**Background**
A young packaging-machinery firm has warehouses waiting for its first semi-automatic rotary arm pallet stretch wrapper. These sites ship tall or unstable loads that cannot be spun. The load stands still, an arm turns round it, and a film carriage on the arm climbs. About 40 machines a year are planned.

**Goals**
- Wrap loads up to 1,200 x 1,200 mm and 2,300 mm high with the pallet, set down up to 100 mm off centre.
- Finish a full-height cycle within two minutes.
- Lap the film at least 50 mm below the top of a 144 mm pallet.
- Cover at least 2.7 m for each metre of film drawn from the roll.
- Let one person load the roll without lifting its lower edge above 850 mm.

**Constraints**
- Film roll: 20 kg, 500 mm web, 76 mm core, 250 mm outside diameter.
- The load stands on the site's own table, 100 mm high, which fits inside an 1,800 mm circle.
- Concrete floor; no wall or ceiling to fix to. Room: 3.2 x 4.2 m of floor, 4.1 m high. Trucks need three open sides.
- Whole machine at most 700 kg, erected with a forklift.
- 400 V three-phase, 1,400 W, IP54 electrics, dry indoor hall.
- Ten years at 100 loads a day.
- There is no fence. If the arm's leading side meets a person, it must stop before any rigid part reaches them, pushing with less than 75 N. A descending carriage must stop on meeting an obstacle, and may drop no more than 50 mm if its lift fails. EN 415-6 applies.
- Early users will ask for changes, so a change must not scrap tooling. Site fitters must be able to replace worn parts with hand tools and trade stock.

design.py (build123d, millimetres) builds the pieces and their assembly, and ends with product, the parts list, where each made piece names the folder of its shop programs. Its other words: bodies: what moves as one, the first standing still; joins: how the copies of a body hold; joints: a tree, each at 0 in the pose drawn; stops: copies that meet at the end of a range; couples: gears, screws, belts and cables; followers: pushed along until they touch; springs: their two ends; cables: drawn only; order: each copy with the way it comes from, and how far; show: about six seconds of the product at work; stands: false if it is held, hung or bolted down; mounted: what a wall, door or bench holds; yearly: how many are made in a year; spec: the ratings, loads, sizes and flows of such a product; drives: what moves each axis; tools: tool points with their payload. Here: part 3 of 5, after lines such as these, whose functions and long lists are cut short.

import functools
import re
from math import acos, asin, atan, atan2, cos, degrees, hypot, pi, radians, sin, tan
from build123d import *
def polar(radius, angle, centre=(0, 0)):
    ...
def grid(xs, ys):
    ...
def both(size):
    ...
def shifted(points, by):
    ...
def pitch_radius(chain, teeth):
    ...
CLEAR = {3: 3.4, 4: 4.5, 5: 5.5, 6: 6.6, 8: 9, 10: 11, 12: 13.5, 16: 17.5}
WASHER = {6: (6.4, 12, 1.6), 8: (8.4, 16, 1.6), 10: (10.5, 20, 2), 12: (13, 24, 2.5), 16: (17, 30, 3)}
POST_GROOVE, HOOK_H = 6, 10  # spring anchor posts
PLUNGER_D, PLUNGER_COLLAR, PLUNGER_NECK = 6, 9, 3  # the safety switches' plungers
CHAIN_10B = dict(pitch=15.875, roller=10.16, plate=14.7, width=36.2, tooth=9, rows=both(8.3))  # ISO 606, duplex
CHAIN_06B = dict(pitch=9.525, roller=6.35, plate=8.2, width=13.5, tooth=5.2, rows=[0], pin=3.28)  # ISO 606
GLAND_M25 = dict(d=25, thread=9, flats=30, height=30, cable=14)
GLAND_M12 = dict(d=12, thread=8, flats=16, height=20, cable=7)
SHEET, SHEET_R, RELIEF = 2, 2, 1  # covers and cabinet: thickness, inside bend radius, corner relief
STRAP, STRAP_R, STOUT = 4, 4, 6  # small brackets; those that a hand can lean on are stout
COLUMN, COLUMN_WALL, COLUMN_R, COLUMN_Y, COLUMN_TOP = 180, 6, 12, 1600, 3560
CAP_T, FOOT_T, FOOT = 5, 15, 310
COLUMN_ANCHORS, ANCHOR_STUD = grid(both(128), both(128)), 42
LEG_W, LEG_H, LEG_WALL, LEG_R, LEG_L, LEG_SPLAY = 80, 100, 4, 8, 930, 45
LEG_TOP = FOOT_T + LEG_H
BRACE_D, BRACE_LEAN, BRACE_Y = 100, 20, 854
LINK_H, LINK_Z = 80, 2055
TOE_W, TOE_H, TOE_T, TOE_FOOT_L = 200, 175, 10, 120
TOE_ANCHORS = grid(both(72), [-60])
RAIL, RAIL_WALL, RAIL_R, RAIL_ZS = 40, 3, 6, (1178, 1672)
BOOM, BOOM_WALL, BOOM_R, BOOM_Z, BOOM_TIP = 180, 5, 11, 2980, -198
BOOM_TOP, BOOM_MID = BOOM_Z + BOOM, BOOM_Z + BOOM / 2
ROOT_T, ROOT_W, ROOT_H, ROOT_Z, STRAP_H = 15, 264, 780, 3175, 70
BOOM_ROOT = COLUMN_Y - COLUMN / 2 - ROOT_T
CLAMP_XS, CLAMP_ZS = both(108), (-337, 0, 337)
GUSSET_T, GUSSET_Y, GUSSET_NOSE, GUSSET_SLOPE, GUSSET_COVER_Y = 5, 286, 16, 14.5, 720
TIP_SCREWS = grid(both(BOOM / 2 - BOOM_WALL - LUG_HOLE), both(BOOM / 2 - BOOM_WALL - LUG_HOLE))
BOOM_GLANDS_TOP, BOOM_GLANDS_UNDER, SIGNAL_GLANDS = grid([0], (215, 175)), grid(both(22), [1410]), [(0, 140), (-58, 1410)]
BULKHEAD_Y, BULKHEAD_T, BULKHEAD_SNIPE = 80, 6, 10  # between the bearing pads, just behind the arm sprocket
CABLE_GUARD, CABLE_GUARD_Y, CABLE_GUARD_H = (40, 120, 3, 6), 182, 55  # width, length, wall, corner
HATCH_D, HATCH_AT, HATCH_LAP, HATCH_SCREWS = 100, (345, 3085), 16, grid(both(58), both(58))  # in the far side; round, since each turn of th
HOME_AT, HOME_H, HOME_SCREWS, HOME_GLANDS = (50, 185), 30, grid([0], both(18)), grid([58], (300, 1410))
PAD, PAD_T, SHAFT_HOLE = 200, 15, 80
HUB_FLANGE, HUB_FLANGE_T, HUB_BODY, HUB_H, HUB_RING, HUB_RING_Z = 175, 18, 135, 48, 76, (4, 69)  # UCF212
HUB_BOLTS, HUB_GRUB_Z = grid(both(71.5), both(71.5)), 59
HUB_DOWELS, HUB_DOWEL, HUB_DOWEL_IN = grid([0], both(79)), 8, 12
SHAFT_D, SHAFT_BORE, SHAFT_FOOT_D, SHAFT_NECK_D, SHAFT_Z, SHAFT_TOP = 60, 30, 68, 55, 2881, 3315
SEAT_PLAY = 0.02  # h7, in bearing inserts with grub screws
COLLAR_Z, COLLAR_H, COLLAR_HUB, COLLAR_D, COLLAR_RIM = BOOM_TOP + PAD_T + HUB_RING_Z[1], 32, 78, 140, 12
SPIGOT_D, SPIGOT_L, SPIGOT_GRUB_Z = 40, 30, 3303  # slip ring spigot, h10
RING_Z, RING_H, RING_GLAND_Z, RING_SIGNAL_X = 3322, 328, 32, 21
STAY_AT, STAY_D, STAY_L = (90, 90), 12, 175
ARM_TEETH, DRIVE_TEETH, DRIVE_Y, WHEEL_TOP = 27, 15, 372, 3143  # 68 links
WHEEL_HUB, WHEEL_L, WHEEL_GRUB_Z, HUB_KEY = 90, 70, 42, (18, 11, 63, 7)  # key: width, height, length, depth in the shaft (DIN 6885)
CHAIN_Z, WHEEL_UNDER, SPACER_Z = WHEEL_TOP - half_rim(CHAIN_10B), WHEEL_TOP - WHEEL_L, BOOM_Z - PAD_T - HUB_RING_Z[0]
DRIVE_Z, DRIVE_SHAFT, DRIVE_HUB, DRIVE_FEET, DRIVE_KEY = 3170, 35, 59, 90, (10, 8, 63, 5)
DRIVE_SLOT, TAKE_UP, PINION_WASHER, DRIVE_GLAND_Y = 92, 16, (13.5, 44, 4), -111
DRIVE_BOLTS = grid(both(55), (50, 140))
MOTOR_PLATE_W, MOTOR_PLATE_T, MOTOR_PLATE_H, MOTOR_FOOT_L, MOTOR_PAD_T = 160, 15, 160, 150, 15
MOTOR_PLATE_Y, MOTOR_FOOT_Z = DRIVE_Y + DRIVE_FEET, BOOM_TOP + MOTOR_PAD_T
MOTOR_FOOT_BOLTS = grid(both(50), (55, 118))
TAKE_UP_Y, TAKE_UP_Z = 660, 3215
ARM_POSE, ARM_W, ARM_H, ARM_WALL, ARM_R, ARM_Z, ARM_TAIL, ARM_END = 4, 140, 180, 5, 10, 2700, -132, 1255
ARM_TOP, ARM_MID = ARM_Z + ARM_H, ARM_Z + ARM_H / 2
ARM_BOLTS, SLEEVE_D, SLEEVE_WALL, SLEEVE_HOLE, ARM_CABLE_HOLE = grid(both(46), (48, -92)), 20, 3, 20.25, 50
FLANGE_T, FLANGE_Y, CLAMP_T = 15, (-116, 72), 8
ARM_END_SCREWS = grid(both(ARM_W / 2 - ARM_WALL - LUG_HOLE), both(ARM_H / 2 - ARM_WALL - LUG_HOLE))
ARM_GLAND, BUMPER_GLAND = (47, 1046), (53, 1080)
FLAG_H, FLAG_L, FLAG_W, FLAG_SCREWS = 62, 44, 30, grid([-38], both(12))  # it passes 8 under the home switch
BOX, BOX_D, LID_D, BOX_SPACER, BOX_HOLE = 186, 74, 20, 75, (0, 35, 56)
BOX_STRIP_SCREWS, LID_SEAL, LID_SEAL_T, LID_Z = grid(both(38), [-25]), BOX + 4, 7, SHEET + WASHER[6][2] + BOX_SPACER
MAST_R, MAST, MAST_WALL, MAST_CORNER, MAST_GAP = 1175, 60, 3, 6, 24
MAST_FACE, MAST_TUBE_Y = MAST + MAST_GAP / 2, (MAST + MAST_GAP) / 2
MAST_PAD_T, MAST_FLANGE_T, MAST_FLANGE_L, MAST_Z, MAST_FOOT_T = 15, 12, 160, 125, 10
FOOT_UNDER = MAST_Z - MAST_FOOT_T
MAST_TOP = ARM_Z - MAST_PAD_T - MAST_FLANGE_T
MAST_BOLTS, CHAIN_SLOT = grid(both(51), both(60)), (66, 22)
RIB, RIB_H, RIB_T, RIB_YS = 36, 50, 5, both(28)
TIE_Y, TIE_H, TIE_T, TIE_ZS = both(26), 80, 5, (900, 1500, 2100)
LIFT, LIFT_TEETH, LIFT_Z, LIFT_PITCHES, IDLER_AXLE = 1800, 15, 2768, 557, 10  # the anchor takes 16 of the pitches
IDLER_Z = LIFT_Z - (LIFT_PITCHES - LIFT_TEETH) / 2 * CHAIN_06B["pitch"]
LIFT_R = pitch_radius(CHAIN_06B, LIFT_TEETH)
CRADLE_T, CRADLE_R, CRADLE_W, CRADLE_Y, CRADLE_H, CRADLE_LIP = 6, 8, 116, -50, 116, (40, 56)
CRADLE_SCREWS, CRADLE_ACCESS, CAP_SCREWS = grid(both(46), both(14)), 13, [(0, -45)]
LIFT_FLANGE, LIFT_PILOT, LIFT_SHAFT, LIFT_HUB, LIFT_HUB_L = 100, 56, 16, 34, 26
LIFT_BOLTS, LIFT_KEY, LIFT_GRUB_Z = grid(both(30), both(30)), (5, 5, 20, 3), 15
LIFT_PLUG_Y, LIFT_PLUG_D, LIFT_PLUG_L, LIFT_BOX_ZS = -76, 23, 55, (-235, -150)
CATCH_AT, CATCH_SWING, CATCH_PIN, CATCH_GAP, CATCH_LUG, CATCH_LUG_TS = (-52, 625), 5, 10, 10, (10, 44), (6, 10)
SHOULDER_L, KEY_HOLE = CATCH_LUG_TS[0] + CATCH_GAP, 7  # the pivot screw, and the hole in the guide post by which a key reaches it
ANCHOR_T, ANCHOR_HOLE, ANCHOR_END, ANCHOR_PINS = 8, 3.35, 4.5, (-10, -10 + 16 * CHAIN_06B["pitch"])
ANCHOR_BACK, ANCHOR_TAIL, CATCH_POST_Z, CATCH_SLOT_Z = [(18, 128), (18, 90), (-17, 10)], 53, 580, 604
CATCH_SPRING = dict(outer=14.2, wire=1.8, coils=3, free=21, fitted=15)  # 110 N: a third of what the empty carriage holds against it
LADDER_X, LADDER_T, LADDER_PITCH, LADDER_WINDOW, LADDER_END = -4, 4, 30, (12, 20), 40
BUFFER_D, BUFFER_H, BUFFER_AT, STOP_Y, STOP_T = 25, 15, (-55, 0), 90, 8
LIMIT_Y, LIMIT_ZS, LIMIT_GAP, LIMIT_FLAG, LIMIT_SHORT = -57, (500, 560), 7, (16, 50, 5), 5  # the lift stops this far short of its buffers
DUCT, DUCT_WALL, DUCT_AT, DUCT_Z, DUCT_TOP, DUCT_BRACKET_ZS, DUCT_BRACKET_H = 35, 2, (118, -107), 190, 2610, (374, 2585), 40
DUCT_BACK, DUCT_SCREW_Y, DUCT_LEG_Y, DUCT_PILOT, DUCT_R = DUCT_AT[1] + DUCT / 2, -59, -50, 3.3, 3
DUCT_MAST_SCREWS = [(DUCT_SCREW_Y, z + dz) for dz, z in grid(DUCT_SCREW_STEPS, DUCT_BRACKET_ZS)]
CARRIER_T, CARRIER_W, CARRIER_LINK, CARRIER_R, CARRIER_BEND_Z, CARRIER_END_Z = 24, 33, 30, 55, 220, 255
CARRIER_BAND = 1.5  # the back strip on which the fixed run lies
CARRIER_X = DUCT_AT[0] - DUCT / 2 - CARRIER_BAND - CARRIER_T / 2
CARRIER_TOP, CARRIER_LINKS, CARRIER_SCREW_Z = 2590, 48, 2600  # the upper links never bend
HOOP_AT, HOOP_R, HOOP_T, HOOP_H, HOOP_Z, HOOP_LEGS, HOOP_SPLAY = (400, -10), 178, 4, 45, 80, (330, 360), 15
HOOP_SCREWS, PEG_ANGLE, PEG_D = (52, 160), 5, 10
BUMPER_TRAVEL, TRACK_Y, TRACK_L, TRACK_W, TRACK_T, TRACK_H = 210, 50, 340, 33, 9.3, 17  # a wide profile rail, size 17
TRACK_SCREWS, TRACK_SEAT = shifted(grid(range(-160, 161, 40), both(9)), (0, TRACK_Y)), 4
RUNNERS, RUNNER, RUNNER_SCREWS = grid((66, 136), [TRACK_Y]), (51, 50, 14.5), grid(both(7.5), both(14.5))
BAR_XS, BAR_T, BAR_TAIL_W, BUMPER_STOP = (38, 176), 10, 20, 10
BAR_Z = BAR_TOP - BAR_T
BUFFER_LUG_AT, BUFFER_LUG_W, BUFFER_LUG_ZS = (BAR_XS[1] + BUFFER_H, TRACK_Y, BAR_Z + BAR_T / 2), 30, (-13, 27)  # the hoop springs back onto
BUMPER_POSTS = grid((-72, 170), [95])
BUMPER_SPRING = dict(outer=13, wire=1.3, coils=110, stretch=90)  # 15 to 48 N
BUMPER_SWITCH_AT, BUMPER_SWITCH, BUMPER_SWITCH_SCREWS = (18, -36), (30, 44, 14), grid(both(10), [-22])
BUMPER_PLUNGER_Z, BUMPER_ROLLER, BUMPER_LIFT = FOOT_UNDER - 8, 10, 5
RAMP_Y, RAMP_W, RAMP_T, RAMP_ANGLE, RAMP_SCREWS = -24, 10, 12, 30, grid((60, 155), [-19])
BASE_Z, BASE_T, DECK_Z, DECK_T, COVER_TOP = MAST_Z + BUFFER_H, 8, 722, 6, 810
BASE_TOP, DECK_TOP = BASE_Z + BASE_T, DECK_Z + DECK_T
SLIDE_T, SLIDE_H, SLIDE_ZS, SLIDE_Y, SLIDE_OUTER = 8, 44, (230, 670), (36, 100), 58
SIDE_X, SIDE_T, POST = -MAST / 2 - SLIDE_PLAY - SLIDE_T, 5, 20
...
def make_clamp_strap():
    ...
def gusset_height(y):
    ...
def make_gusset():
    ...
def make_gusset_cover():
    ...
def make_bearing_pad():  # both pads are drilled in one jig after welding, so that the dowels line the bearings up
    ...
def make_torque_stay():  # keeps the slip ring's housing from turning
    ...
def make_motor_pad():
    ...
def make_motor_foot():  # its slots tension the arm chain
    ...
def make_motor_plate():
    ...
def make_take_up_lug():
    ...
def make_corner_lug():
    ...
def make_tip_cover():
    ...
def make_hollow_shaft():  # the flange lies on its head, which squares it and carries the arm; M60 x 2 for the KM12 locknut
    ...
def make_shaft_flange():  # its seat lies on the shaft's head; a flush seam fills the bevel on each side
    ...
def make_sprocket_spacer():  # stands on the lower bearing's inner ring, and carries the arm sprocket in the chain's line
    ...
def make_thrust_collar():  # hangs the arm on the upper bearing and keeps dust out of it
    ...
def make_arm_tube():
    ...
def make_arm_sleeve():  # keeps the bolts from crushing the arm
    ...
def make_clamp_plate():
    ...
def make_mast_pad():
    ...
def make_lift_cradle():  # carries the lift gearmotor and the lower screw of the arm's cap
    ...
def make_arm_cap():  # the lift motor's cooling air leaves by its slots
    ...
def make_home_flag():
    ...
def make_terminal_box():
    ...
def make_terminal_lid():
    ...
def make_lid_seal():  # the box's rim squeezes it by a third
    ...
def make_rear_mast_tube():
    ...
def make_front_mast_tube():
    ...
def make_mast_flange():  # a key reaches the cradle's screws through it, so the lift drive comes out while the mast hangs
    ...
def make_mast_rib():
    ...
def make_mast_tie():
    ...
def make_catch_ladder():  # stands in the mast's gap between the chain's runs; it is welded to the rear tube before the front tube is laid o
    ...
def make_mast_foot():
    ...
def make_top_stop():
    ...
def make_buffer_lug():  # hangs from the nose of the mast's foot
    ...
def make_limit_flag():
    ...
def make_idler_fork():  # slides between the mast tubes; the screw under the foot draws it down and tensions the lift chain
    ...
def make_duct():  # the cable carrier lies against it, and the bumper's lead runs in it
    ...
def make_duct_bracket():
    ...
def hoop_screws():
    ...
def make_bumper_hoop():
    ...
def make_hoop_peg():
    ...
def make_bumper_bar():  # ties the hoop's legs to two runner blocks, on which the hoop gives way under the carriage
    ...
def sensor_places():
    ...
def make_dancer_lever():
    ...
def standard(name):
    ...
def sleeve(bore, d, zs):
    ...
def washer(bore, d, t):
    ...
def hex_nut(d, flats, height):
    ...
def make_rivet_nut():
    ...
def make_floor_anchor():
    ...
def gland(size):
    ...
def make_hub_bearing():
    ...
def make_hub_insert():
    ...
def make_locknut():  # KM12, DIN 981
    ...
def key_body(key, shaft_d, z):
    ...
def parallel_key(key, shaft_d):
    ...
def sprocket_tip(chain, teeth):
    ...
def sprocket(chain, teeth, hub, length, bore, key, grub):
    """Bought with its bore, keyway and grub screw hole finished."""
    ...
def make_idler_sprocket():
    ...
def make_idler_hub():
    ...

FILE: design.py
def chain_loop(first, second, distance):
    """The room inside a loop round two circles, at the origin and on +y."""
    lean = degrees(asin((first - second) / distance))
    with BuildSketch() as sketch:
        with BuildLine():
            low, high = CenterArc((0, 0), first, 180 - lean, 180 + 2 * lean), CenterArc((0, distance), second, lean, 180 - 2 * lean)
            Line(low @ 1, high @ 0)
            Line(high @ 1, low @ 0)
        make_face()
    return sketch.sketch


def roller_chain(chain, teeth, distance, slack=0.0):
    radii, tips = [pitch_radius(chain, n) for n in teeth], [sprocket_tip(chain, n) + slack for n in teeth]
    with BuildPart() as part:
        extrude(chain_loop(*(r + chain["plate"] / 2 for r in radii), distance), amount=chain["width"] / 2, both=True)
        extrude(chain_loop(*(r - chain["plate"] / 2 for r in radii), distance), amount=chain["width"], both=True, mode=CUT)
        for z in chain["rows"]:
            extrude(Pos(1.05 * slack, 0, z) * chain_loop(*tips, distance), amount=chain["tooth"] / 2 + 1.2, both=True, mode=CUT)
    return part.part


def make_lift_chain():
    low, high = (CATCH_AT[1] + z - IDLER_Z for z in ANCHOR_PINS)
    with BuildPart() as part:
        add(roller_chain(CHAIN_06B, [LIFT_TEETH] * 2, LIFT_Z - IDLER_Z, 0.4))
        block((-2 * LIFT_R, 0), (low - ANCHOR_END - 1.5, high + ANCHOR_END + 1.5), both(ANCHOR_T / 2 + 0.3), CUT)
        for along in (low, high):
            boss((-LIFT_R, along, -CHAIN_06B["width"] / 2), UP, CHAIN_06B["pin"], CHAIN_06B["width"])
    return part.part


def finned_motor(d, zs, cowl, fins=20):
    """A finned motor body from zs[0] to zs[1], whose fan cowl takes the last part."""
    way = 1 if zs[1] > zs[0] else -1
    with BuildSketch(Plane.XY.offset(zs[0])) as ribs:
        Circle(d / 2 - 12)
        with PolarLocations(d / 2 - 9, fins):
            Rectangle(12, 3)
    extrude(ribs.sketch, amount=zs[1] - zs[0] - way * cowl)
    turned((0, zs[1] - way * cowl), (d, zs[1] - way * cowl), (d, zs[1] - way * 14), (d - 22, zs[1]), (0, zs[1]))
    turned((d * 0.25, zs[1] - way * 2), (d * 0.7, zs[1] - way * 2), (d * 0.7, zs[1]), (d * 0.25, zs[1]), mode=CUT)


def make_arm_gearmotor():
    with BuildPart() as part:
        with BuildSketch():
            panel(both(74), (-102, 76), 14)
        extrude(amount=148)
        fillet(edges().group_by(Axis.Z)[-1], 10)
        with BuildSketch(Plane.XY.offset(78)):
            panel(both(78), (-106, 76), 16)
        extrude(amount=10)
        for x in both(DRIVE_BOLTS[1][0]):
            block((x - 22, x + 22), (60, DRIVE_FEET), (25, 168))
        for x, z in DRIVE_BOLTS:
            drill((x, DRIVE_FEET, z), SOUTH, 10, 22)
        boss((0, 0, 148), UP, 146, 18)
        finned_motor(146, (166, 384), 100)
        block(both(22), (-75, -50), (185, 255))
        with BuildSketch(Plane.XZ.offset(74)):
            panel(both(48), (166, 272), 10)
        extrude(amount=48)
        boss((0, DRIVE_GLAND_Y, 166), DOWN, 22, 10)
        block((-70, -56), (-50, -14), (180, 265))  # the pad of its rating plate
        boss((0, 0, 0), DOWN, 124, 6)  # its output boss, which covers the boom's slot
        drill((0, 0, -6), UP, DRIVE_SHAFT + 10.1, 36)
    return part.part


def make_arm_motor_shaft():
    shoulder, end = WHEEL_TOP - DRIVE_Z, WHEEL_UNDER + 0.5 - DRIVE_Z
    with BuildPart() as part:
        turned((0, end), (DRIVE_SHAFT - 2, end), (DRIVE_SHAFT, end + 1), (DRIVE_SHAFT, shoulder), (DRIVE_SHAFT + 10, shoulder), (DRIVE_SHAFT + 10, 29.9), (0, 29.9))
        key_body(DRIVE_KEY, DRIVE_SHAFT, shoulder - WHEEL_L / 2)
        drill((0, 0, end), UP, 12, 28)
    return part.part


def make_lift_gearmotor():
    with BuildPart() as part:
        turned((0, 3), (LIFT_PILOT, 3), (LIFT_PILOT, 0), (LIFT_FLANGE, 0), (LIFT_FLANGE, -12), (72, -12), (72, -120), (116, -130), (116, -140), (0, -140))
        finned_motor(116, (-140, -380), 105, 16)
        block(both(35), (-98, -44), LIFT_BOX_ZS)
        drill((0, LIFT_PLUG_Y, LIFT_BOX_ZS[0]), UP, LIFT_PLUG_D, 10)
        for at in LIFT_BOLTS:
            drill((*at, 0), DOWN, 6, 12)
        drill((0, 0, 3), DOWN, 22.1, 23)
    return part.part


def round_plug(thread_d, d, length):
    """Its coupling screws into a socket under z = 0; its lead leaves at the back."""
    with BuildPart() as part:
        turned((0, -8), (thread_d, -8), (thread_d, 0), (d, 0), (d, 0.7 * length), (0.6 * d, length), (0, length))
    return part.part


def make_lift_motor_shaft():
    end = CHAIN_06B["tooth"] / 2 - CRADLE_Y
    with BuildPart() as part:
        turned((0, -19.9), (22, -19.9), (22, end - LIFT_HUB_L), (LIFT_SHAFT, end - LIFT_HUB_L), (LIFT_SHAFT, end - 1), (LIFT_SHAFT - 2, end), (0, end))
        key_body(LIFT_KEY, LIFT_SHAFT, end - LIFT_HUB_L / 2)
    return part.part


def make_film_gearmotor():
    with BuildPart() as part:
        turned((0, 3), (FILM_PILOT, 3), (FILM_PILOT, 0), (100, 0), (100, -14), (88, -14), (88, -150), (116, -160), (116, -178), (0, -178))
        finned_motor(116, (-178, -490), 75, 16)
        with Locations(Rot(0, 0, FILM_BOX_ANGLE) * Pos(67, 0, -350)):
            Box(48, 68, 125)
        for at in FILM_BOLTS:
            drill((*at, 0), DOWN, 6, 14)
        drill((0, 0, 3), DOWN, FILM_COLLAR + 0.1, 23)
    return part.part


def make_film_motor_shaft():
    seat, end = GEAR_Z - DECK_Z, GEAR_END - DECK_Z
    with BuildPart() as part:
        turned((0, -19.9), (FILM_COLLAR, -19.9), (FILM_COLLAR, seat), (FILM_SHAFT - 0.03, seat), (FILM_SHAFT - 0.03, end), (0, end))
        key_body(FILM_KEY, FILM_SHAFT, seat + GEAR_L / 2)
        drill((0, 0, end), DOWN, 6, 14)
    return part.part


def make_slip_ring():
    with BuildPart() as part:
        turned((SPIGOT_D + 0.1, 0), (125, 0), (125, 14), (92, 18), (92, 56), (150, 62), (170, 68), (170, 88), (128, 135), (125, RING_H - 10), (112, RING_H), (0, RING_H),
               (0, RING_H - 27.9), (70.1, RING_H - 27.9), (70.1, 14), (SPIGOT_D + 0.1, 14))
        with BuildSketch():  # the eye for the torque stay
            with Locations(Rot(0, 0, 45) * Pos(hypot(*STAY_AT) - 33, 0)):
                SlotCenterToCenter(72, 26)
            with Locations(STAY_AT):
                SlotCenterToCenter(6, STAY_D + 0.4, rotation=45, mode=CUT)
        extrude(amount=8)
        boss((0, 40, RING_GLAND_Z), NORTH, 26, 36)
        drill((0, 76, RING_GLAND_Z), SOUTH, GLAND_M25["cable"] + 0.2, 36)
        boss((RING_SIGNAL_X, 34, RING_GLAND_Z), NORTH, 14, 34)
        drill((RING_SIGNAL_X, 68, RING_GLAND_Z), SOUTH, GLAND_M12["cable"] + 0.2, 30)
        for k in range(4):
            boss((*polar(66, 62 + 90 * k), 88), UP, 14, 40)
    return part.part


def make_slip_ring_rotor():
    low = SHAFT_TOP - SPIGOT_L - RING_Z
    with BuildPart() as part:
        turned((28, low), (SPIGOT_D - 0.04, low), (SPIGOT_D - 0.04, 14.1), (70, 14.1), (70, RING_H - 28), (0, RING_H - 28), (0, 60), (28, 60))
    return part.part


def sunk_hole(at, along, depth, sink=SWITCH_SINK):
    """For an M4 cap screw whose head lies under the face."""
    drill(at, along, CLEAR[4], depth)
    drill(at, along, 7.5, sink)


def make_home_switch():
    with BuildPart() as part:
        block(both(15), both(25), (-HOME_H, 0))
        for at in HOME_SCREWS:
            sunk_hole((*at, -HOME_H), UP, HOME_H)
    return part.part


def make_box_spacer():
    with BuildPart() as part:
        hexagon(10, (0, BOX_SPACER))
        boss((0, 0, 0), DOWN, 6, 10)
        drill((0, 0, BOX_SPACER), DOWN, 6, 12)
    return part.part


def terminal_row(length, height, zs, pitch=7):
    """Screw terminals side by side along x."""
    block(both(length / 2), both(height / 2), zs)
    with Locations(*[(x, y, zs[1]) for x, y in grid([pitch * (k + 0.5) - length / 2 for k in range(length // pitch)], both(height / 4))]):
        Box(pitch - 3, 5, 8, mode=CUT)


def make_arm_terminals():
    with BuildPart() as part:
        block(both(45), both(20), (0, 4))
        terminal_row(63, 40, (4, 42))
        for x, _ in BOX_STRIP_SCREWS:
            drill((x, 0, 0), UP, CLEAR[4], 4)
    return part.part

def make_buffer():
    with BuildPart() as part:
        turned((0, -7), (6, -7), (6, 0), (BUFFER_D, 0), (BUFFER_D, BUFFER_H - 2), (BUFFER_D - 4, BUFFER_H), (0, BUFFER_H))
    return part.part


def make_shoulder_screw():  # ISO 7379
    with BuildPart() as part:
        turned((0, -SHOULDER_L - 13), (8, -SHOULDER_L - 13), (8, -SHOULDER_L), (CATCH_PIN, -SHOULDER_L), (CATCH_PIN, 0), (16, 0), (16, 7), (0, 7))
        hexagon(5, (3, 7), CUT)
    return part.part


def spring_post(hook):
    """A screwed post whose groove takes a spring's eye at that height."""
    with BuildPart() as part:
        turned((0, -6), (6, -6), (6, 0), (10, 0), (10, hook - 2), (POST_GROOVE, hook - 2), (POST_GROOVE, hook + 2), (9, hook + 2), (9, hook + 5), (0, hook + 5))
    return part.part


def hook_over(spring):
    return POST_GROOVE / 2 + spring["wire"]


def tension_spring(spring, span):
    """Its eyes go round two posts that stand this far apart."""
    length, eye, wire = span + 2 * hook_over(spring), spring["outer"] / 2, spring["wire"]
    with BuildPart() as part:
        add(sleeve(2 * (eye - wire), 2 * eye, (1.4 * eye, length - 1.4 * eye)))
        with Locations(Plane.XZ * Pos(0, eye), Plane.XZ * Pos(0, length - eye)):
            Torus(eye - wire / 2, wire / 2 - 0.001)
    return part.part


def make_bumper_spring():
    return tension_spring(BUMPER_SPRING, BUMPER_POSTS[1][0] - BUMPER_POSTS[0][0])


def make_dancer_spring():
    return tension_spring(DANCER_SPRING, DANCER_AT[0] + CAM_POST[0] - DANCER_POST_AT[0])


def pressure_spring(spring):
    return sleeve(spring["outer"] - 2 * spring["wire"], spring["outer"], (0, spring["fitted"]))


def make_catch_spring():
    return pressure_spring(CATCH_SPRING)


def make_brake_spring():
    return pressure_spring(BRAKE_SPRING)


def track_section(play):
    """A profile rail that hangs under y = 0, with a race in each side."""
    with BuildSketch() as sketch:
        panel(both(TRACK_W / 2 + play), (-TRACK_T - play, 0))
        holes(grid(both(TRACK_W / 2), [-0.6 * TRACK_T]), 2 * (2 - play))
    return sketch.sketch


def make_bumper_track():
    with BuildPart() as part:
        extrude(Plane.YZ * track_section(0), amount=TRACK_L / 2, both=True)
        for at in shifted(TRACK_SCREWS, (0, -TRACK_Y)):
            sunk_hole((*at, -TRACK_T), UP, TRACK_T, TRACK_T - TRACK_SEAT)
    return part.part


def make_runner_block():
    length, width, height = RUNNER
    with BuildPart() as part:
        block(both(length / 2), both(width / 2), (-TRACK_H, height - TRACK_H))
        extrude(Plane.YZ * track_section(0.05), amount=length, both=True, mode=CUT)
        for at in RUNNER_SCREWS:
            drill((*at, -TRACK_H), UP, 4, 5)
    return part.part


def plunger_room(at, along, travel):
    drill(at, along, PLUNGER_D + 0.1, PLUNGER_NECK)
    drill(Vector(at) + Vector(along) * PLUNGER_NECK, along, PLUNGER_COLLAR + 0.1, PLUNGER_NECK + travel)


def plunger(reach):
    """It stands this far out of a switch that lies under z = 0."""
    turned((0, -2 * PLUNGER_NECK), (PLUNGER_COLLAR, -2 * PLUNGER_NECK), (PLUNGER_COLLAR, -PLUNGER_NECK), (PLUNGER_D, -PLUNGER_NECK),
           (PLUNGER_D, reach - 1), (PLUNGER_D - 2, reach), (0, reach))


def make_bumper_switch():  # its contacts are closed while the plunger is free, and forced open from 1.5 of its travel
    width, length, height = BUMPER_SWITCH
    with BuildPart() as part:
        block(both(width / 2), (-length, 0), (-height, 0))
        plunger_room((0, 0, BUMPER_PLUNGER_Z - FOOT_UNDER), SOUTH, BUMPER_LIFT)
        for at in BUMPER_SWITCH_SCREWS:
            sunk_hole((*at, -height), UP, height)
    return part.part


def make_bumper_plunger():
    reach = RAMP_Y - BUMPER_SWITCH_AT[1]
    with BuildPart() as part:
        plunger(reach)
        boss((0, -2, reach), NORTH, BUMPER_ROLLER, 4)
    return part.part


def make_trip_switch():
    with BuildPart() as part:
        Box(*TRIP_SWITCH, align=BASED)
        plunger_room((0, 0, 0), UP, TRIP_STROKE)
        for at in TRIP_SWITCH_SCREWS:
            sunk_hole((*at, TRIP_SWITCH[2]), DOWN, TRIP_SWITCH[2])
    return part.part


def make_trip_plunger():
    with BuildPart() as part:
        plunger(BASE_T + TRIP_STROKE)
    return part.part


def carrier_links(count):
    """Cable carrier links, from z = 0 downward."""
    with BuildSketch() as section:
        Rectangle(CARRIER_T, CARRIER_W)
        Rectangle(CARRIER_T - 6, CARRIER_W - 8, mode=CUT)
    extrude(section.sketch, amount=-count * CARRIER_LINK)
    middles = [-CARRIER_LINK * (k + 0.5) for k in range(count)]
    with Locations(*[(-CARRIER_T / 2, 0, z) for z in middles]):
        Box(8, CARRIER_W - 8, 14, mode=CUT)
    with Locations(*[Pos(0, 0, z) * UPRIGHT for z in middles]):
        Cylinder(4.5, CARRIER_W, mode=CUT)


def make_carrier_strand():
    with BuildPart() as part:
        carrier_links(CARRIER_LINKS)
        block((CARRIER_T / 2, CARRIER_T / 2 + CARRIER_BAND), both(CARRIER_W / 2), (DUCT_Z - CARRIER_TOP, 20))
        for y in CARRIER_END_SCREWS:
            drill((CARRIER_T / 2 + CARRIER_BAND, y, CARRIER_SCREW_Z - CARRIER_TOP), WEST, CLEAR[4], 3)
    return part.part


def make_carrier_bend():
    with BuildPart() as part:
        with BuildSketch():
            with Locations((CARRIER_R, 0)):
                Rectangle(CARRIER_T, CARRIER_W)
                Rectangle(CARRIER_T - 6, CARRIER_W - 8, mode=CUT)
        revolve(axis=Axis.Y, revolution_arc=180)
        for k in range(6):
            x, z = polar(CARRIER_R, -15 - 30 * k)
            drill((x, -CARRIER_W / 2, z), NORTH, 9, CARRIER_W)
    return part.part


def make_carrier_end():
    post, face = POST_X - CARRIER_X + 2 * CARRIER_R, GUIDE_Y - POST / 2 - DUCT_AT[1]
    with BuildPart() as part:
        carrier_links(1)
        block((post - 9, 3 - CARRIER_T / 2), (face - 3, face), (-CARRIER_LINK, 0))
        for z in CARRIER_END_SCREWS:
            drill((post, face, z - CARRIER_LINK / 2), SOUTH, CLEAR[4], 3)
    return part.part


def make_guide_stud():
    with BuildPart() as part:
        turned((0, -17), (10, -17), (10, 0), (15, 0), (15, 9.5), (12, 9.5), (12, 29.5), (16, 29.5), (16, 32), (0, 32))
        hexagon(5, (27, 32), CUT)
    return part.part


def make_guide_wheel():
    with BuildPart() as part:
        turned((12.05, 9.7), (GUIDE_D - 3, 9.7), (GUIDE_D, 11.2), (GUIDE_D, 27.8), (GUIDE_D - 3, 29.3), (12.05, 29.3))
    return part.part


def make_roller_bearing():
    with BuildPart() as part:
        with BuildSketch():
            for turn in (0, 180):
                add(Rot(0, 0, 90 + turn) * chain_loop(23, 8, UNIT_BOLTS[1][0]))
            holes(UNIT_BOLTS, 7)
        extrude(amount=UNIT_T)
        boss((0, 0, 0), UP, 43, 15)
        turned((0, 0), (30, 0), (30, 3), (35.1, 3), (35.1, 13), (30, 13), (30, 15), (0, 15), mode=CUT)
    return part.part


def make_roller_insert():
    with BuildPart() as part:
        turned((JOURNAL_D, 2), (25, 2), (25, 3.1), (35, 3.1), (35, 12.9), (25, 12.9), (25, UNIT_H), (JOURNAL_D, UNIT_H))
        drill((0, 0, UNIT_GRUB_Z), SOUTH, 4, JOURNAL_D)
    return part.part


def make_bush():
    with BuildPart() as part:
        turned((PIVOT_D, 1), (20, 1), (20, 0), (BUSH_D, 0), (BUSH_D, -BUSH_L), (PIVOT_D, -BUSH_L))
    return part.part


def barrel_sensor(d, length):
    """Its face is at z = 0, its lead leaves at the back."""
    with BuildPart() as part:
        turned((0, 0), (d, 0), (d, length - 8), (0.6 * d, length - 6), (0.6 * d, length), (0, length))
    return part.part


def make_junction_box():  # six of its ports take plugs, and two are capped
    top = JUNCTION_SIZE[2]
    with BuildPart() as part:
        Box(*JUNCTION_SIZE, align=BASED)
        fillet(edges().filter_by(Axis.Z), 4)
        for at in JUNCTION_SCREWS:
            drill((*at, 0), UP, CLEAR[4], top)
        for at in JUNCTION_PORTS[:6]:
            drill((*at, top), DOWN, PORT_D, 10)
        for at in JUNCTION_PORTS[6:]:
            boss((*at, top), UP, SENSOR_PLUG[0], 5)
    return part.part


def grommet(hole, length):
    with BuildPart() as part:
        turned((hole - 4, 2), (hole + 4, 2), (hole + 4, 0), (hole, 0), (hole, -length), (hole - 4, -length))
    return part.part


def make_idler_circlip():
    with BuildPart() as part:
        with BuildSketch():
            Circle(CLIP_D / 2)
            holes([(0, 0)], CLIP_GROOVE[0])
            panel((0, CLIP_D), both(CLIP_GAP / 2), mode=CUT)
        extrude(amount=CLIP_T)
    return part.part


def make_earth_stud():
    with BuildPart() as part:
        turned((0, 0), (8, 0), (8, 1.5), (4, 1.5), (4, 10), (0, 10))
    return part.part


def make_earth_lug():
    with BuildPart() as part:
        with BuildSketch():
            Circle(9 / 2)
            panel((0, LUG_REACH), both(2))
            holes([(0, 0)], 4.3)
        extrude(amount=1)
        boss((LUG_REACH - 9, 0, 2), EAST, 4.5, 9)
    return part.part


def make_cable_clamp():
    with BuildPart() as part:
        with BuildSketch(Plane.XZ):
            panel(both(3 * LOOM_STEP), (0, 2 * LOOM_STAND), 2)
            panel(both(2.5 * LOOM_STEP), (LOOM_STAND - 3.6, LOOM_STAND + 3.6), 1, CUT)
        extrude(amount=8, both=True)
    return part.part


def make_feed_key():
    with BuildPart() as part:
        with BuildSketch():
            RectangleRounded(*FEED_KEY[:2], 2)
        extrude(amount=FEED_KEY[2])
        boss((0, 0, 0), UP, 16, FEED_KEY[2] + 0.6)
    return part.part


def make_mains_plug():  # IEC 60309, 3P+N+E
    with BuildPart() as part:
        turned((0, 0), (26, 0), (34, 24), (58, 40), (62, 100), (PLUG_SIZE, 100), (PLUG_SIZE, 106), (56, 106), (56, 143), (51, 143), (51, 108), (0, 108))
        for k in range(5):
            boss((*polar(13, 72 * k), 108), UP, 5, 32)
    return part.part


def make_star_knob():
    with BuildPart() as part:
        turned((0, -10), (8, -10), (8, 0), (16, 0), (20, 12), (0, 12))
        with BuildSketch(Plane.XY.offset(12)):
            Circle(21)
            with PolarLocations(24, 6):
                Circle(7, mode=CUT)
        extrude(amount=11)
    return part.part


def hinge_half(way, knuckles):
    with BuildPart() as part:
        block((-5, -2), (way * 6, way * 22), both(HINGE_H / 2 - 5))
        for zs in knuckles:
            boss((0, 0, zs[0]), UP, 9, zs[1] - zs[0])
            block((-4.5, -2), (0, way * 7), zs)
        if way > 0:  # the lug that stops the door
            block((1.5, 10), (-5, 2), (HINGE_H / 2 - 4.5, HINGE_H / 2))
        boss((0, 0, -HINGE_H / 2), UP, *((4, HINGE_H) if way > 0 else (4.1, HINGE_H, CUT)))
        for z in HINGE_SCREWS:
            drill((-5, way * HINGE_REACH, z), EAST, CLEAR[4], 3)
    return part.part


def panel_device(*head):
    """A 22 mm panel device: its threaded neck, and the outline of its head."""
    turned((0, -16), (PANEL_THREAD, -16), (PANEL_THREAD, 0), *head)


def make_push_button():
    with BuildPart() as part:
        panel_device((29, 0), (29, 9), (23, 10), (22, 13), (0, 14))
    return part.part


def make_stop_button():
    with BuildPart() as part:
        panel_device((30, 0), (30, 12), (22, 14), (22, 22), (34, 24), (34, 32), (24, 37), (0, 38))
    return part.part


def make_blanking_plug():
    with BuildPart() as part:
        panel_device((29, 0), (29, 2), (24, 4), (0, 4))
    return part.part


def make_main_switch_handle():
    with BuildPart() as part:
        panel_device((40, 0), (40, 14), (0, 14))
        with BuildSketch():
            RectangleRounded(60, 56, 5)
        extrude(amount=8)
        block(both(6), both(23), (8, 30))
    return part.part


def contact_block(width, height, depth):
    with BuildPart() as part:
        block(both(width / 2), both(height / 2), (-depth, -8))
        boss((0, 0, 0), DOWN, 29, 8)
        drill((0, 0, 0), DOWN, PANEL_THREAD, 16)
    return part.part


def make_lock():
    with BuildPart() as part:
        panel_device((24, 0), (24, 5), (0, 5))
        with BuildSketch():
            SlotOverall(80, 30, rotation=90)
        extrude(amount=5)
        drill((0, 0, 5), DOWN, 14.1, 21)
    return part.part


def make_lock_handle():
    cam = -DOOR_D - DOOR_GAP - SHEET
    with BuildPart() as part:
        turned((0, cam), (18, cam), (18, -16.1), (14, -16.1), (14, 5.1), (0, 5.1))
        with BuildSketch(Plane.XY.offset(5.1)):
            SlotOverall(80, 16, rotation=90)
        extrude(amount=16)
        block(both(4), both(4), (cam - 2.8, cam))
        drill((0, 0, cam - 2.8), UP, 6, 12)
    return part.part


def make_lock_cam():
    with BuildPart() as part:
        with BuildSketch():
            panel((-34, 10), both(15), 5)
            Rectangle(8.1, 8.1, mode=CUT)
        extrude(amount=-3)
        with BuildSketch(Plane.YZ.offset(-14)):  # the ramps that draw the door in
            for side in both(1):
                Polygon((side * 3, 0), (side * 15, 0), (side * 15, -1.8), align=None)
        extrude(amount=-20, mode=CUT)
    return part.part


def make_display():
    with BuildPart() as part:
        Box(*DISPLAY_SIZE, BOARD_STAND, align=BASED)
    return part.part


def make_panel_key():
    with BuildPart() as part:
        Box(12, 12, 4, align=BASED)
        with BuildSketch():
            RectangleRounded(KEY_CAP, KEY_CAP, 1)
        extrude(amount=BOARD_STAND)
    return part.part


def make_panel_lamp():
    with BuildPart() as part:
        turned((0, 0), (5.8, 0), (5.8, 1), (5, 1), (5, 6.5), (3, 8.6), (0, 8.6))
    return part.part


def make_inverter():
    with BuildPart() as part:
        block(both(36), both(85), (0, 3))
        block(both(36), both(INVERTER_H / 2), (3, 130))
        block(both(22), (10, 55), (130, 134))
        with Locations(*[(x, 0, 20) for x in range(-28, 29, 8)]):
            Box(4, INVERTER_H, 30, mode=CUT)
        for at in INVERTER_SCREWS:
            drill((*at, 0), UP, CLEAR[4], 3)
    return part.part


def make_braking_resistor():
    with BuildPart() as part:
        block(both(91), both(20), (0, 3))
        block(both(75), both(20), (3, 20))
        for at in RESISTOR_SCREWS:
            drill((*at, 0), UP, CLEAR[4], 3)
    return part.part


def make_din_rail():
    with BuildPart() as part:
        extrude(Plane.YZ * folded([(-17.5, 7), (-13, 7), (-13, 0.5), (13, 0.5), (13, 7), (17.5, 7)], 1, 0.5), amount=DIN_RAIL_L / 2, both=True)
        for x in DIN_RAIL_SCREWS:
            drill((x, 0, 0), UP, CLEAR[4], 1)
    return part.part


def switchgear(name):
    """A device that snaps onto a top-hat rail."""
    _, _, width, height, depth = SWITCHGEAR[name]
    with BuildPart() as part:
        terminal_row(width, height, (4, 0.75 * depth), 7 if width > 100 else 9)
        block(both(width / 2), both(height / 6), (0.75 * depth, depth))
        block(both(width), both(17), (0, 7.5), CUT)
        block(both(width), both(17.6), (6.4, 7.5), CUT)
    return part.part


# ======== Places ========
def spots(frame, points, z, way=UP):
    """Places at these points of a frame, their z axes along way."""
    return [frame * Plane((*at, z), z_dir=way).location for at in points]


def aimed(frame, points, way):
    return [frame * Plane(at, z_dir=way).location for at in points]


def corners(frame, points):
    """Corner lugs, each turned into its corner."""
    return [frame * Pos(x, y) * Rot(0, 0, degrees(atan2(y / abs(y), x / abs(x))) - 45) for x, y in points]


def grub(frame, radius, z):
    """A grub screw in the -y side of a hub, its back at that radius."""
    return frame * Plane((0, -radius, z), z_dir=SOUTH).location


def hooked(spring, post, z):
    """A spring that runs toward +x from this post."""
    return MAST_AT * Plane((post[0] - hook_over(spring), post[1], z), x_dir=NORTH, z_dir=EAST).location


def key_top(key, shaft_d):
    return shaft_d / 2 - key[3] + key[1]


def on_rail(name, step=0):
    x, row = SWITCHGEAR[name][:2]
    return PLATE * Pos(x + step, DIN_RAIL_ZS[row])


LEGS, HUBS = (LEFT, RIGHT), (UPPER_HUB, LOWER_HUB)
HUB_INSERTS = (UPPER_HUB * ARM, ARM * LOWER_HUB)
ARM_WHEEL, ARM_PINION = ARM * Pos(0, 0, CHAIN_Z) * FLIP, Pos(0, DRIVE_Y, CHAIN_Z) * FLIP
MOTOR_FOOT = Pos(0, MOTOR_PLATE_Y, MOTOR_FOOT_Z)
ROLLERS = (FAST * Rot(0, 0, FAST_TURN + 90), SLOW * Rot(0, 0, SLOW_TURN + 90))
ROLLER_UNITS = [at * Pos(0, 0, BASE_TOP) for at in (FAST, SLOW)] + [at * Pos(0, 0, DECK_Z) * FLIP for at in (FAST, SLOW)]
ROLLER_INSERTS = [at * Rot(0, 0, -90) * end for end in (Pos(0, 0, BASE_TOP), Pos(0, 0, DECK_Z) * FLIP) for at in (FAST, SLOW)]
GEAR_AXES = (FAST_AT, SLOW_AT, FILM_MOTOR_AT)
IDLERS = [MAST_AT * Pos(*at, IDLER_Z0) for at in IDLERS_AT] + [DANCER * Pos(-DANCER_LEVER, 0, IDLER_Z0), YOKE * Pos(-YOKE_STAND, 0, -IDLER_L / 2)]
IDLER_BEARINGS = [place * Pos(0, 0, z) for place in IDLERS for z in (0, IDLER_L - BALL_BEARING[2])]
GUIDES = aimed(MAST_AT, [(SIDE_X, GUIDE_Y, z) for z in GUIDE_ZS], EAST)
SLIDE_BOLT_POINTS = [(SLIDE_OUTER, SLIDE_POST_Y, z + dz) for dz, z in grid(SLIDE_BOLTS, SLIDE_ZS)]
JUNCTION = MAST_AT * Pos(*JUNCTION_AT, DECK_TOP)
CATCH_AXIS = CATCH * Rot(-90, 0, 0)
CATCH_POST = MAST_AT * Plane((SIDE_X - SIDE_T, 0, CATCH_POST_Z), z_dir=WEST).location
PEG = MAST_AT * Pos(*HOOP_AT, HOOP_Z + HOOP_H / 2) * Rot(0, 0, PEG_ANGLE) * Pos(HOOP_R, 0)
BUMPER_PLUNGER = MAST_AT * Plane((*BUMPER_SWITCH_AT, BUMPER_PLUNGER_Z), x_dir=EAST, z_dir=NORTH).location
BUMPER_SPRING_Z = FOOT_UNDER - TRACK_H / 2
LIFT_PLUG = LIFT_AXIS * Pos(0, LIFT_PLUG_Y, CRADLE_Y + LIFT_BOX_ZS[0]) * FLIP
LIMIT_FLAG_ZS = (LIMIT_ZS[0] + LIMIT_SHORT - LIMIT_FLAG[1] / 2, LIMIT_ZS[1] + LIFT - LIMIT_SHORT + LIMIT_FLAG[1] / 2)
SENSORS = [MAST_AT * place * Pos(0, 0, DECK_TOP) for place in sensor_places()]
STOP_Z = SLIDE_ZS[1] + SLIDE_H / 2 + LIFT + BUFFER_H
BUFFER_LUG = MAST_AT * Plane(BUFFER_LUG_AT, x_dir=SOUTH, z_dir=WEST).location
CAM_POST_AT = tuple(shifted([CAM_POST], DANCER_AT)[0])
HINGES = [CAB * Pos(*HINGE_AT, z) for z in HINGE_ZS]
EARTH_POINTS = [TAIL * Pos(*BOX_EARTH, SHEET) * Rot(0, 0, 90), CAB * Pos(*FLOOR_EARTH, SHEET) * Rot(0, 0, 90), DOOR * Pos(*DOOR_EARTH, -SHEET) * FLIP * Rot(0, 0, 90),
                MAST_AT * Plane((SIDE_X - SIDE_T, *CARRIAGE_EARTH), x_dir=DOWN, z_dir=WEST).location, ARM * Pos(*ARM_EARTH, ARM_Z + ARM_WALL) * Rot(0, 0, 90),
                CAB * Pos(*OUTER_EARTH) * FLIP, CAB * UPRIGHT * Pos(*STAND_EARTH) * Rot(0, 0, -90), TAIL * Pos(*LID_EARTH, LID_Z) * FLIP * Rot(0, 0, -90),
                Plane((BOND_X, BOOM_ROOT, BOOM_EARTH_Z), x_dir=DOWN, z_dir=SOUTH).location, Plane((BOND_X, COLUMN_Y - COLUMN / 2, COLUMN_EARTH_Z), x_dir=UP, z_dir=SOUTH).location]
LOCK = DOOR * Pos(*LOCK_AT)
LOCK_CAM = LOCK * Pos(0, 0, -DOOR_D - DOOR_GAP - SHEET)
HUB_SEATS = [p for hub in HUBS for p in spots(hub, HUB_BOLTS, HUB_FLANGE_T)]
CABINET_SEATS = aimed(CAB, [(x, -SHEET, z) for x, z in CAB_BOSSES + [CAB_STAY_SCREW]], SOUTH)
HINGE_SEATS = [p for way in (1, -1) for hinge in HINGES for p in aimed(hinge, [(-2, way * HINGE_REACH, z) for z in HINGE_SCREWS], EAST)]
CLAMP_POINTS = grid(CLAMP_XS, [ROOT_Z + z for z in CLAMP_ZS])
STRAP_Y = COLUMN_Y + COLUMN / 2 + ROOT_T
ANCHORS = spots(Pos(0, COLUMN_Y), COLUMN_ANCHORS, FOOT_T) + [p for leg in LEGS for p in spots(leg * Pos(0, LEG_L), TOE_ANCHORS, FOOT_T)]
GEARBOX_SEATS = aimed(DRIVE, [(x, DRIVE_FEET + MOTOR_PLATE_T, z) for x, z in DRIVE_BOLTS], NORTH)
FOOT_SEATS = spots(MOTOR_FOOT, MOTOR_FOOT_BOLTS, MOTOR_PLATE_T)
CABINET_GLANDS = spots(CAB, ROOF_GLANDS, CAB_H) + spots(CAB, [(-FLOOR_GLAND[0], FLOOR_GLAND[1])], 0, DOWN)


if __name__ == "__main__":
    column_foot, leg, brace, toe_foot, toe_plate = make_column_foot(), make_leg(), make_brace(), make_toe_foot(), make_toe_plate()
    lug, pad, bush, buffer, lever = make_corner_lug(), make_bearing_pad(), make_bush(), make_buffer(), make_dancer_lever()
    large_gland, small_gland, button, display, key = gland(GLAND_M25), gland(GLAND_M12), make_push_button(), make_display(), make_panel_key()
    short_post, ring_nut, sensor_nut = spring_post(HOOK_H), hex_nut(PANEL_THREAD, 27, 5), hex_nut(SENSOR_D, 24, 4)

    def each(places, piece):
        return [place * piece for place in places]

    def raised(places, by):
        return [place * Pos(0, 0, by) for place in places]

    assembly = Compound(children=[
        # ---- stand
        Pos(0, COLUMN_Y) * column_foot,  # Column foot-1
        Pos(0, COLUMN_Y, FOOT_T) * make_column(),  # Column-1
        Pos(0, COLUMN_Y, COLUMN_TOP - CAP_T) * make_column_cap(),  # Column cap-1
        LEFT * Pos(0, 0, FOOT_T + LEG_H / 2) * leg,  # Leg-1
        RIGHT * Pos(0, 0, FOOT_T + LEG_H / 2) * FLIP * leg,  # Leg-2
        *[side * Pos(0, LEG_L) * toe_foot for side in LEGS],  # Toe foot
        *[side * Pos(0, LEG_L + TOE_T, FOOT_T) * UPRIGHT * toe_plate for side in LEGS],  # Toe plate
        *[side * Pos(0, BRACE_Y, LEG_TOP) * Rot(BRACE_LEAN, 0, 0) * brace for side in LEGS],  # Brace
        LEFT * Pos(0, 0, LINK_Z) * make_left_link(),  # Left link-1
        RIGHT * Pos(0, 0, LINK_Z) * make_right_link(),  # Right link-1
        LEFT * Pos(RAIL / 2, RAIL / 2, RAIL_ZS[0]) * make_lower_rail(),  # Lower rail-1
        LEFT * Pos(RAIL / 2, RAIL / 2, RAIL_ZS[1]) * make_upper_rail(),  # Upper rail-1
        *each(aimed(CAB, [(x, BOSS_L, z) for x, z in CAB_BOSSES], SOUTH), make_cabinet_boss()),  # Cabinet boss
        CAB * Pos(0, STRAP) * UPRIGHT * make_cabinet_stay(),  # Cabinet stay-1
        *each(ANCHORS, standard("Anchor washer")),  # Anchor washer
        *each(raised(ANCHORS, WASHER[16][2]), standard("Anchor nut")),  # Anchor nut
        *each(raised(ANCHORS, -FOOT_T), make_floor_anchor()),  # Floor anchor
        # ---- boom
        Pos(0, 0, BOOM_MID) * make_boom_channel(),  # Boom channel-1
        Pos(0, 0, BOOM_TOP) * make_boom_top(),  # Boom top-1
        Pos(0, BULKHEAD_Y, BOOM_MID) * UPRIGHT * make_boom_bulkhead(),  # Boom bulkhead-1
        Pos(0, CABLE_GUARD_Y, BOOM_TOP - BOOM_WALL - CABLE_GUARD_H) * make_cable_guard(),  # Cable guard-1
        HATCH_FRAME * make_hatch_cover(),  # Hatch cover-1
        *each(spots(HATCH_FRAME, HATCH_SCREWS, SHEET), standard("Hatch screw")),  # Hatch screw
        Pos(0, BOOM_ROOT + ROOT_T, ROOT_Z) * UPRIGHT * make_root_plate(),  # Root plate-1
        *each([Pos(x, GUSSET_Y, BOOM_TOP) for x in both(BOOM / 2 - GUSSET_T / 2)], make_gusset()),  # Gusset
        Pos(0, GUSSET_COVER_Y, BOOM_TOP + gusset_height(GUSSET_COVER_Y)) * Rot(GUSSET_SLOPE, 0, 0) * make_gusset_cover(),  # Gusset cover-1
        *[hub * Pos(0, 0, -PAD_T) * pad for hub in HUBS],  # Bearing pad
        UPPER_HUB * Pos(*STAY_AT) * make_torque_stay(),  # Torque stay-1
        MOTOR_FOOT * Pos(0, 0, -MOTOR_PAD_T) * make_motor_pad(),  # Motor pad-1
        Pos(0, TAKE_UP_Y, BOOM_TOP) * UPRIGHT * make_take_up_lug(),  # Take up lug-1
        *each(corners(TIP, TIP_SCREWS) + corners(TAIL, ARM_END_SCREWS) + corners(ELBOW, ARM_END_SCREWS[2:]), lug),  # Corner lug
        TIP * make_tip_cover(),  # Tip cover-1
        *each(spots(TIP, TIP_SCREWS, SHEET), standard("Cover screw")),  # Cover screw
        *each([Pos(0, STRAP_Y, ROOT_Z + z) * UPRIGHT for z in CLAMP_ZS], make_clamp_strap()),  # Clamp strap
        *each(aimed(WORLD, [(x, BOOM_ROOT, z) for x, z in CLAMP_POINTS], SOUTH), standard("Boom bolt")),  # Boom bolt
        *each(aimed(WORLD, [(x, STRAP_Y, z) for x, z in CLAMP_POINTS], NORTH), standard("Boom washer")),  # Boom washer
        *each(aimed(WORLD, [(x, STRAP_Y + WASHER[16][2], z) for x, z in CLAMP_POINTS], NORTH), standard("Boom nut")),  # Boom nut

        *each(spots(WORLD, BOOM_GLANDS_TOP, BOOM_TOP) + spots(WORLD, BOOM_GLANDS_UNDER, BOOM_Z, DOWN), large_gland),  # Gland
        Pos(*HOME_AT, BOOM_Z) * make_home_switch(),  # Home switch-1
        *each(spots(Pos(*HOME_AT), HOME_SCREWS, BOOM_Z - HOME_H + SWITCH_SINK, DOWN), standard("Home switch screw")),  # Home switch screw
        # ---- hub
        *each(HUBS, make_hub_bearing()),  # Hub bearing
        *each([p for hub in HUBS for p in spots(hub, HUB_DOWELS, -HUB_DOWEL_IN)], standard("Hub dowel")),  # Hub dowel
        *each(HUB_INSERTS, make_hub_insert()),  # Hub insert
        *each(HUB_SEATS, standard("Hub washer")),  # Hub washer
        *each(raised(HUB_SEATS, WASHER[16][2]), standard("Hub bolt")),  # Hub bolt
        *each([grub(insert, (SHAFT_D - SEAT_PLAY) / 2 + 8, HUB_GRUB_Z) for insert in HUB_INSERTS], standard("Hub grub")),  # Hub grub
        ARM * Pos(0, 0, SHAFT_Z) * make_hollow_shaft(),  # Hollow shaft-1
        ARM * Pos(0, 0, ARM_TOP) * make_shaft_flange(),  # Shaft flange-1
        Pos(0, 0, SPACER_Z) * make_sprocket_spacer(),  # Sprocket spacer-1
        Pos(0, 0, COLLAR_Z) * make_thrust_collar(),  # Thrust collar-1
        Pos(0, 0, COLLAR_Z + COLLAR_H) * make_locknut(),  # Locknut-1
        ARM_WHEEL * sprocket(CHAIN_10B, ARM_TEETH, WHEEL_HUB, WHEEL_L, SHAFT_D, HUB_KEY, (8, WHEEL_GRUB_Z)),  # Arm sprocket-1
        ARM * Pos(0, 0, WHEEL_TOP - WHEEL_L / 2) * parallel_key(HUB_KEY, SHAFT_D),  # Hub key-1
        grub(ARM_WHEEL, key_top(HUB_KEY, SHAFT_D) + 10, WHEEL_GRUB_Z) * standard("Wheel grub"),  # Wheel grub-1
        Pos(0, 0, RING_Z) * make_slip_ring(),  # Slip ring-1
        Pos(0, 0, RING_Z) * make_slip_ring_rotor(),  # Slip ring rotor-1
        grub(ARM, SPIGOT_D / 2 + 7.98, SPIGOT_GRUB_Z) * standard("Spigot grub"),  # Spigot grub-1
        # ---- arm drive
        MOTOR_FOOT * make_motor_foot(),  # Motor foot-1
        MOTOR_FOOT * Pos(0, MOTOR_PLATE_T, MOTOR_PLATE_T) * UPRIGHT * make_motor_plate(),  # Motor plate-1
        DRIVE * make_arm_gearmotor(),  # Arm gearmotor-1
        DRIVE * make_arm_motor_shaft(),  # Arm motor shaft-1
        *each(GEARBOX_SEATS + FOOT_SEATS, standard("Drive washer")),  # Drive washer
        *each(raised(GEARBOX_SEATS, WASHER[10][2]), standard("Gearbox bolt")),  # Gearbox bolt
        *each(raised(FOOT_SEATS, WASHER[10][2]), standard("Foot bolt")),  # Foot bolt
        *each(aimed(WORLD, [(0, TAKE_UP_Y, TAKE_UP_Z)], NORTH), standard("Take up bolt")),  # Take up bolt
        ARM_PINION * sprocket(CHAIN_10B, DRIVE_TEETH, DRIVE_HUB, WHEEL_L, DRIVE_SHAFT, DRIVE_KEY, (8, WHEEL_GRUB_Z)),  # Arm pinion-1
        grub(ARM_PINION, key_top(DRIVE_KEY, DRIVE_SHAFT) + 8, WHEEL_GRUB_Z) * standard("Pinion grub"),  # Pinion grub-1
        Pos(0, DRIVE_Y, WHEEL_UNDER) * FLIP * washer(*PINION_WASHER),  # Pinion washer-1
        Pos(0, DRIVE_Y, WHEEL_UNDER - PINION_WASHER[2]) * FLIP * standard("Pinion screw"),  # Pinion screw-1
        Pos(0, 0, CHAIN_Z) * roller_chain(CHAIN_10B, (ARM_TEETH, DRIVE_TEETH), DRIVE_Y),  # Arm chain-1
        # ---- arm
        ARM * Pos(0, 0, ARM_MID) * make_arm_tube(),  # Arm tube-1
        *each(spots(ARM, ARM_BOLTS, ARM_Z), make_arm_sleeve()),  # Arm sleeve
        ARM * Pos(0, 0, ARM_Z - CLAMP_T) * make_clamp_plate(),  # Clamp plate-1
        *each(spots(ARM, ARM_BOLTS, ARM_Z - CLAMP_T, DOWN), standard("Arm bolt")),  # Arm bolt
        MAST_AT * Pos(0, 0, ARM_Z - MAST_PAD_T) * make_mast_pad(),  # Mast pad-1
        ARM * Pos(*HOME_AT, ARM_TOP) * make_home_flag(),  # Home flag-1
        *each(spots(ARM * Pos(*HOME_AT), FLAG_SCREWS, ARM_TOP + STRAP), standard("Flag screw")),  # Flag screw
        TAIL * FLIP * make_terminal_box(),  # Terminal box-1
        *each(spots(TAIL, BOX_STRIP_SCREWS, 0, DOWN), standard("Terminal nut")),  # Terminal nut
        *each(spots(TAIL, ARM_END_SCREWS, SHEET) + spots(TAIL, ARM_END_SCREWS, LID_Z + SHEET), standard("Box washer")),  # Box washer
        *each(spots(TAIL, ARM_END_SCREWS, LID_Z - BOX_SPACER), make_box_spacer()),  # Box spacer
        TAIL * Pos(0, BOX_STRIP_SCREWS[0][1], SHEET) * make_arm_terminals(),  # Arm terminals-1
        *each(spots(TAIL, BOX_STRIP_SCREWS, SHEET + 4), standard("Terminal screw")),  # Terminal screw
        TAIL * Pos(0, 0, LID_Z + SHEET) * make_terminal_lid(),  # Terminal lid-1
        TAIL * Pos(0, 0, LID_Z) * make_lid_seal(),  # Lid seal-1
        *each(spots(TAIL, ARM_END_SCREWS, LID_Z + SHEET + WASHER[6][2]), standard("Cover screw")),  # Cover screw
        ELBOW * make_arm_cap(),  # Arm cap-1
        *each(spots(ELBOW, ARM_END_SCREWS[2:] + CAP_SCREWS, SHEET), standard("Cover screw")),  # Cover screw
        *each(spots(ARM, [ARM_GLAND], ARM_Z, DOWN), large_gland),  # Gland
        *each(spots(ARM, [BUMPER_GLAND], ARM_Z, DOWN), small_gland),  # Small gland
        # ---- lift drive
        MAST_AT * Pos(0, 0, ARM_Z + ARM_WALL) * make_lift_cradle(),  # Lift cradle-1
        *each(spots(MAST_AT, CRADLE_SCREWS, ARM_Z - MAST_PAD_T, DOWN), standard("Cradle screw")),  # Cradle screw
        LIFT_AXIS * Pos(0, 0, CRADLE_Y) * make_lift_gearmotor(),  # Lift gearmotor-1
        LIFT_AXIS * Pos(0, 0, CRADLE_Y) * make_lift_motor_shaft(),  # Lift motor shaft-1
        LIFT_PLUG * round_plug(LIFT_PLUG_D, LIFT_PLUG_D + 3, LIFT_PLUG_L),  # Lift plug-1
        *each(spots(LIFT_AXIS, LIFT_BOLTS, CRADLE_Y + CRADLE_T), standard("Lift motor screw")),  # Lift motor screw
        LIFT_AXIS * FLIP * sprocket(CHAIN_06B, LIFT_TEETH, LIFT_HUB, LIFT_HUB_L, LIFT_SHAFT, LIFT_KEY, (5, LIFT_GRUB_Z)),  # Lift sprocket-1
        grub(LIFT_AXIS * FLIP, key_top(LIFT_KEY, LIFT_SHAFT) + 6, LIFT_GRUB_Z) * standard("Lift grub"),  # Lift grub-1
        MAST_AT * Pos(0, 0, IDLER_Z) * UPRIGHT * make_lift_chain(),  # Lift chain-1
        IDLER_AXIS * make_idler_sprocket(),  # Idler sprocket-1
        IDLER_AXIS * make_idler_hub(),  # Idler hub-1
        MAST_AT * Pos(0, 0, IDLER_Z) * make_idler_fork(),  # Idler fork-1
        IDLER_AXIS * Pos(0, 0, -11) * standard("Idler pin"),  # Idler pin-1
        MAST_AT * Pos(0, 0, FOOT_UNDER) * sleeve(8.7, 13.5, (-2.5, 0)),  # Tension washer-1
        MAST_AT * Pos(0, 0, FOOT_UNDER - 2.5) * FLIP * standard("Tension screw"),  # Tension screw-1
        # ---- mast
        MAST_AT * Pos(0, -MAST_TUBE_Y, MAST_Z) * make_front_mast_tube(),  # Front mast tube-1
        MAST_AT * Pos(0, MAST_TUBE_Y, MAST_Z) * make_rear_mast_tube(),  # Rear mast tube-1
        MAST_AT * Pos(0, 0, MAST_TOP) * make_mast_flange(),  # Mast flange-1
        *each([MAST_AT * Rot(0, 0, turn) * Pos(MAST / 2, y, MAST_TOP) for turn in (0, 180) for y in RIB_YS], make_mast_rib()),  # Mast rib
        *each([MAST_AT * Pos(MAST / 2, 0, z) for z in TIE_ZS], make_mast_tie()),  # Mast tie
        MAST_AT * Pos(0, 0, MAST_Z) * make_mast_foot(),  # Mast foot-1
        MAST_AT * Pos(LADDER_X, 0) * make_catch_ladder(),  # Catch ladder-1
        MAST_AT * Pos(0, STOP_Y, STOP_Z) * make_top_stop(),  # Top stop-1
        BUFFER_LUG * make_buffer_lug(),  # Buffer lug-1
        *each([MAST_AT * Pos(-MAST / 2, LIMIT_Y, z) for z in LIMIT_FLAG_ZS], make_limit_flag()),  # Limit flag
        *each(spots(MAST_AT, [BUFFER_AT], MAST_Z) + spots(MAST_AT, [(0, STOP_Y)], STOP_Z, DOWN) + [BUFFER_LUG], buffer),  # Buffer
        *each(spots(MAST_AT, MAST_BOLTS, MAST_TOP, DOWN), standard("Mast bolt")),  # Mast bolt
        *each(aimed(MAST_AT, [(MAST / 2, y, z) for y, z in DUCT_MAST_SCREWS], WEST), make_rivet_nut()),  # Rivet nut
        *each([MAST_AT * Pos(0, 0, z) for z in DUCT_BRACKET_ZS], make_duct_bracket()),  # Duct bracket
        *each(aimed(MAST_AT, [(MAST / 2 + STOUT, y, z) for y, z in DUCT_MAST_SCREWS], EAST), standard("Bracket screw")),  # Bracket screw
        MAST_AT * Pos(*DUCT_AT, DUCT_Z) * make_duct(),  # Duct-1
        *each(aimed(MAST_AT, [(DUCT_AT[0], DUCT_BACK + STOUT, z) for z in DUCT_BRACKET_ZS], NORTH), standard("Duct screw")),  # Duct screw
        MAST_AT * Pos(CARRIER_X, DUCT_AT[1], CARRIER_TOP) * make_carrier_strand(),  # Carrier strand-1
        *each(aimed(MAST_AT, [(CARRIER_X + CARRIER_T / 2, DUCT_AT[1] + y, CARRIER_SCREW_Z) for y in CARRIER_END_SCREWS], WEST), standard("Strand screw")),  # Strand screw
        MAST_AT * Pos(CARRIER_X - CARRIER_R, DUCT_AT[1], CARRIER_BEND_Z) * make_carrier_bend(),  # Carrier bend-1
        MAST_AT * Pos(CARRIER_X - 2 * CARRIER_R, DUCT_AT[1], CARRIER_END_Z + CARRIER_LINK / 2) * make_carrier_end(),  # Carrier end-1
        *each(aimed(MAST_AT, [(POST_X, GUIDE_Y - POST / 2 - 3, CARRIER_END_Z + z) for z in CARRIER_END_SCREWS], SOUTH), standard("Carrier screw")),  # Carrier screw
        # ---- bumper
        MAST_AT * Pos(*HOOP_AT, HOOP_Z) * make_bumper_hoop(),  # Bumper hoop-1
        MAST_AT * Pos(0, 0, BAR_Z) * make_bumper_bar(),  # Bumper bar-1
        *each([MAST_AT * Plane((*at, BAR_Z + BAR_T / 2), z_dir=-Vector(way)).location for at, way in hoop_screws()], standard("Hoop screw")),  # Hoop screw
        PEG * Pos(-HOOP_T - PEG_D / 2, 0) * make_hoop_peg(),  # Hoop peg-1
        PEG * Rot(0, 90, 0) * standard("Peg screw"),  # Peg screw-1
        MAST_AT * Pos(0, TRACK_Y, FOOT_UNDER) * make_bumper_track(),  # Bumper track-1
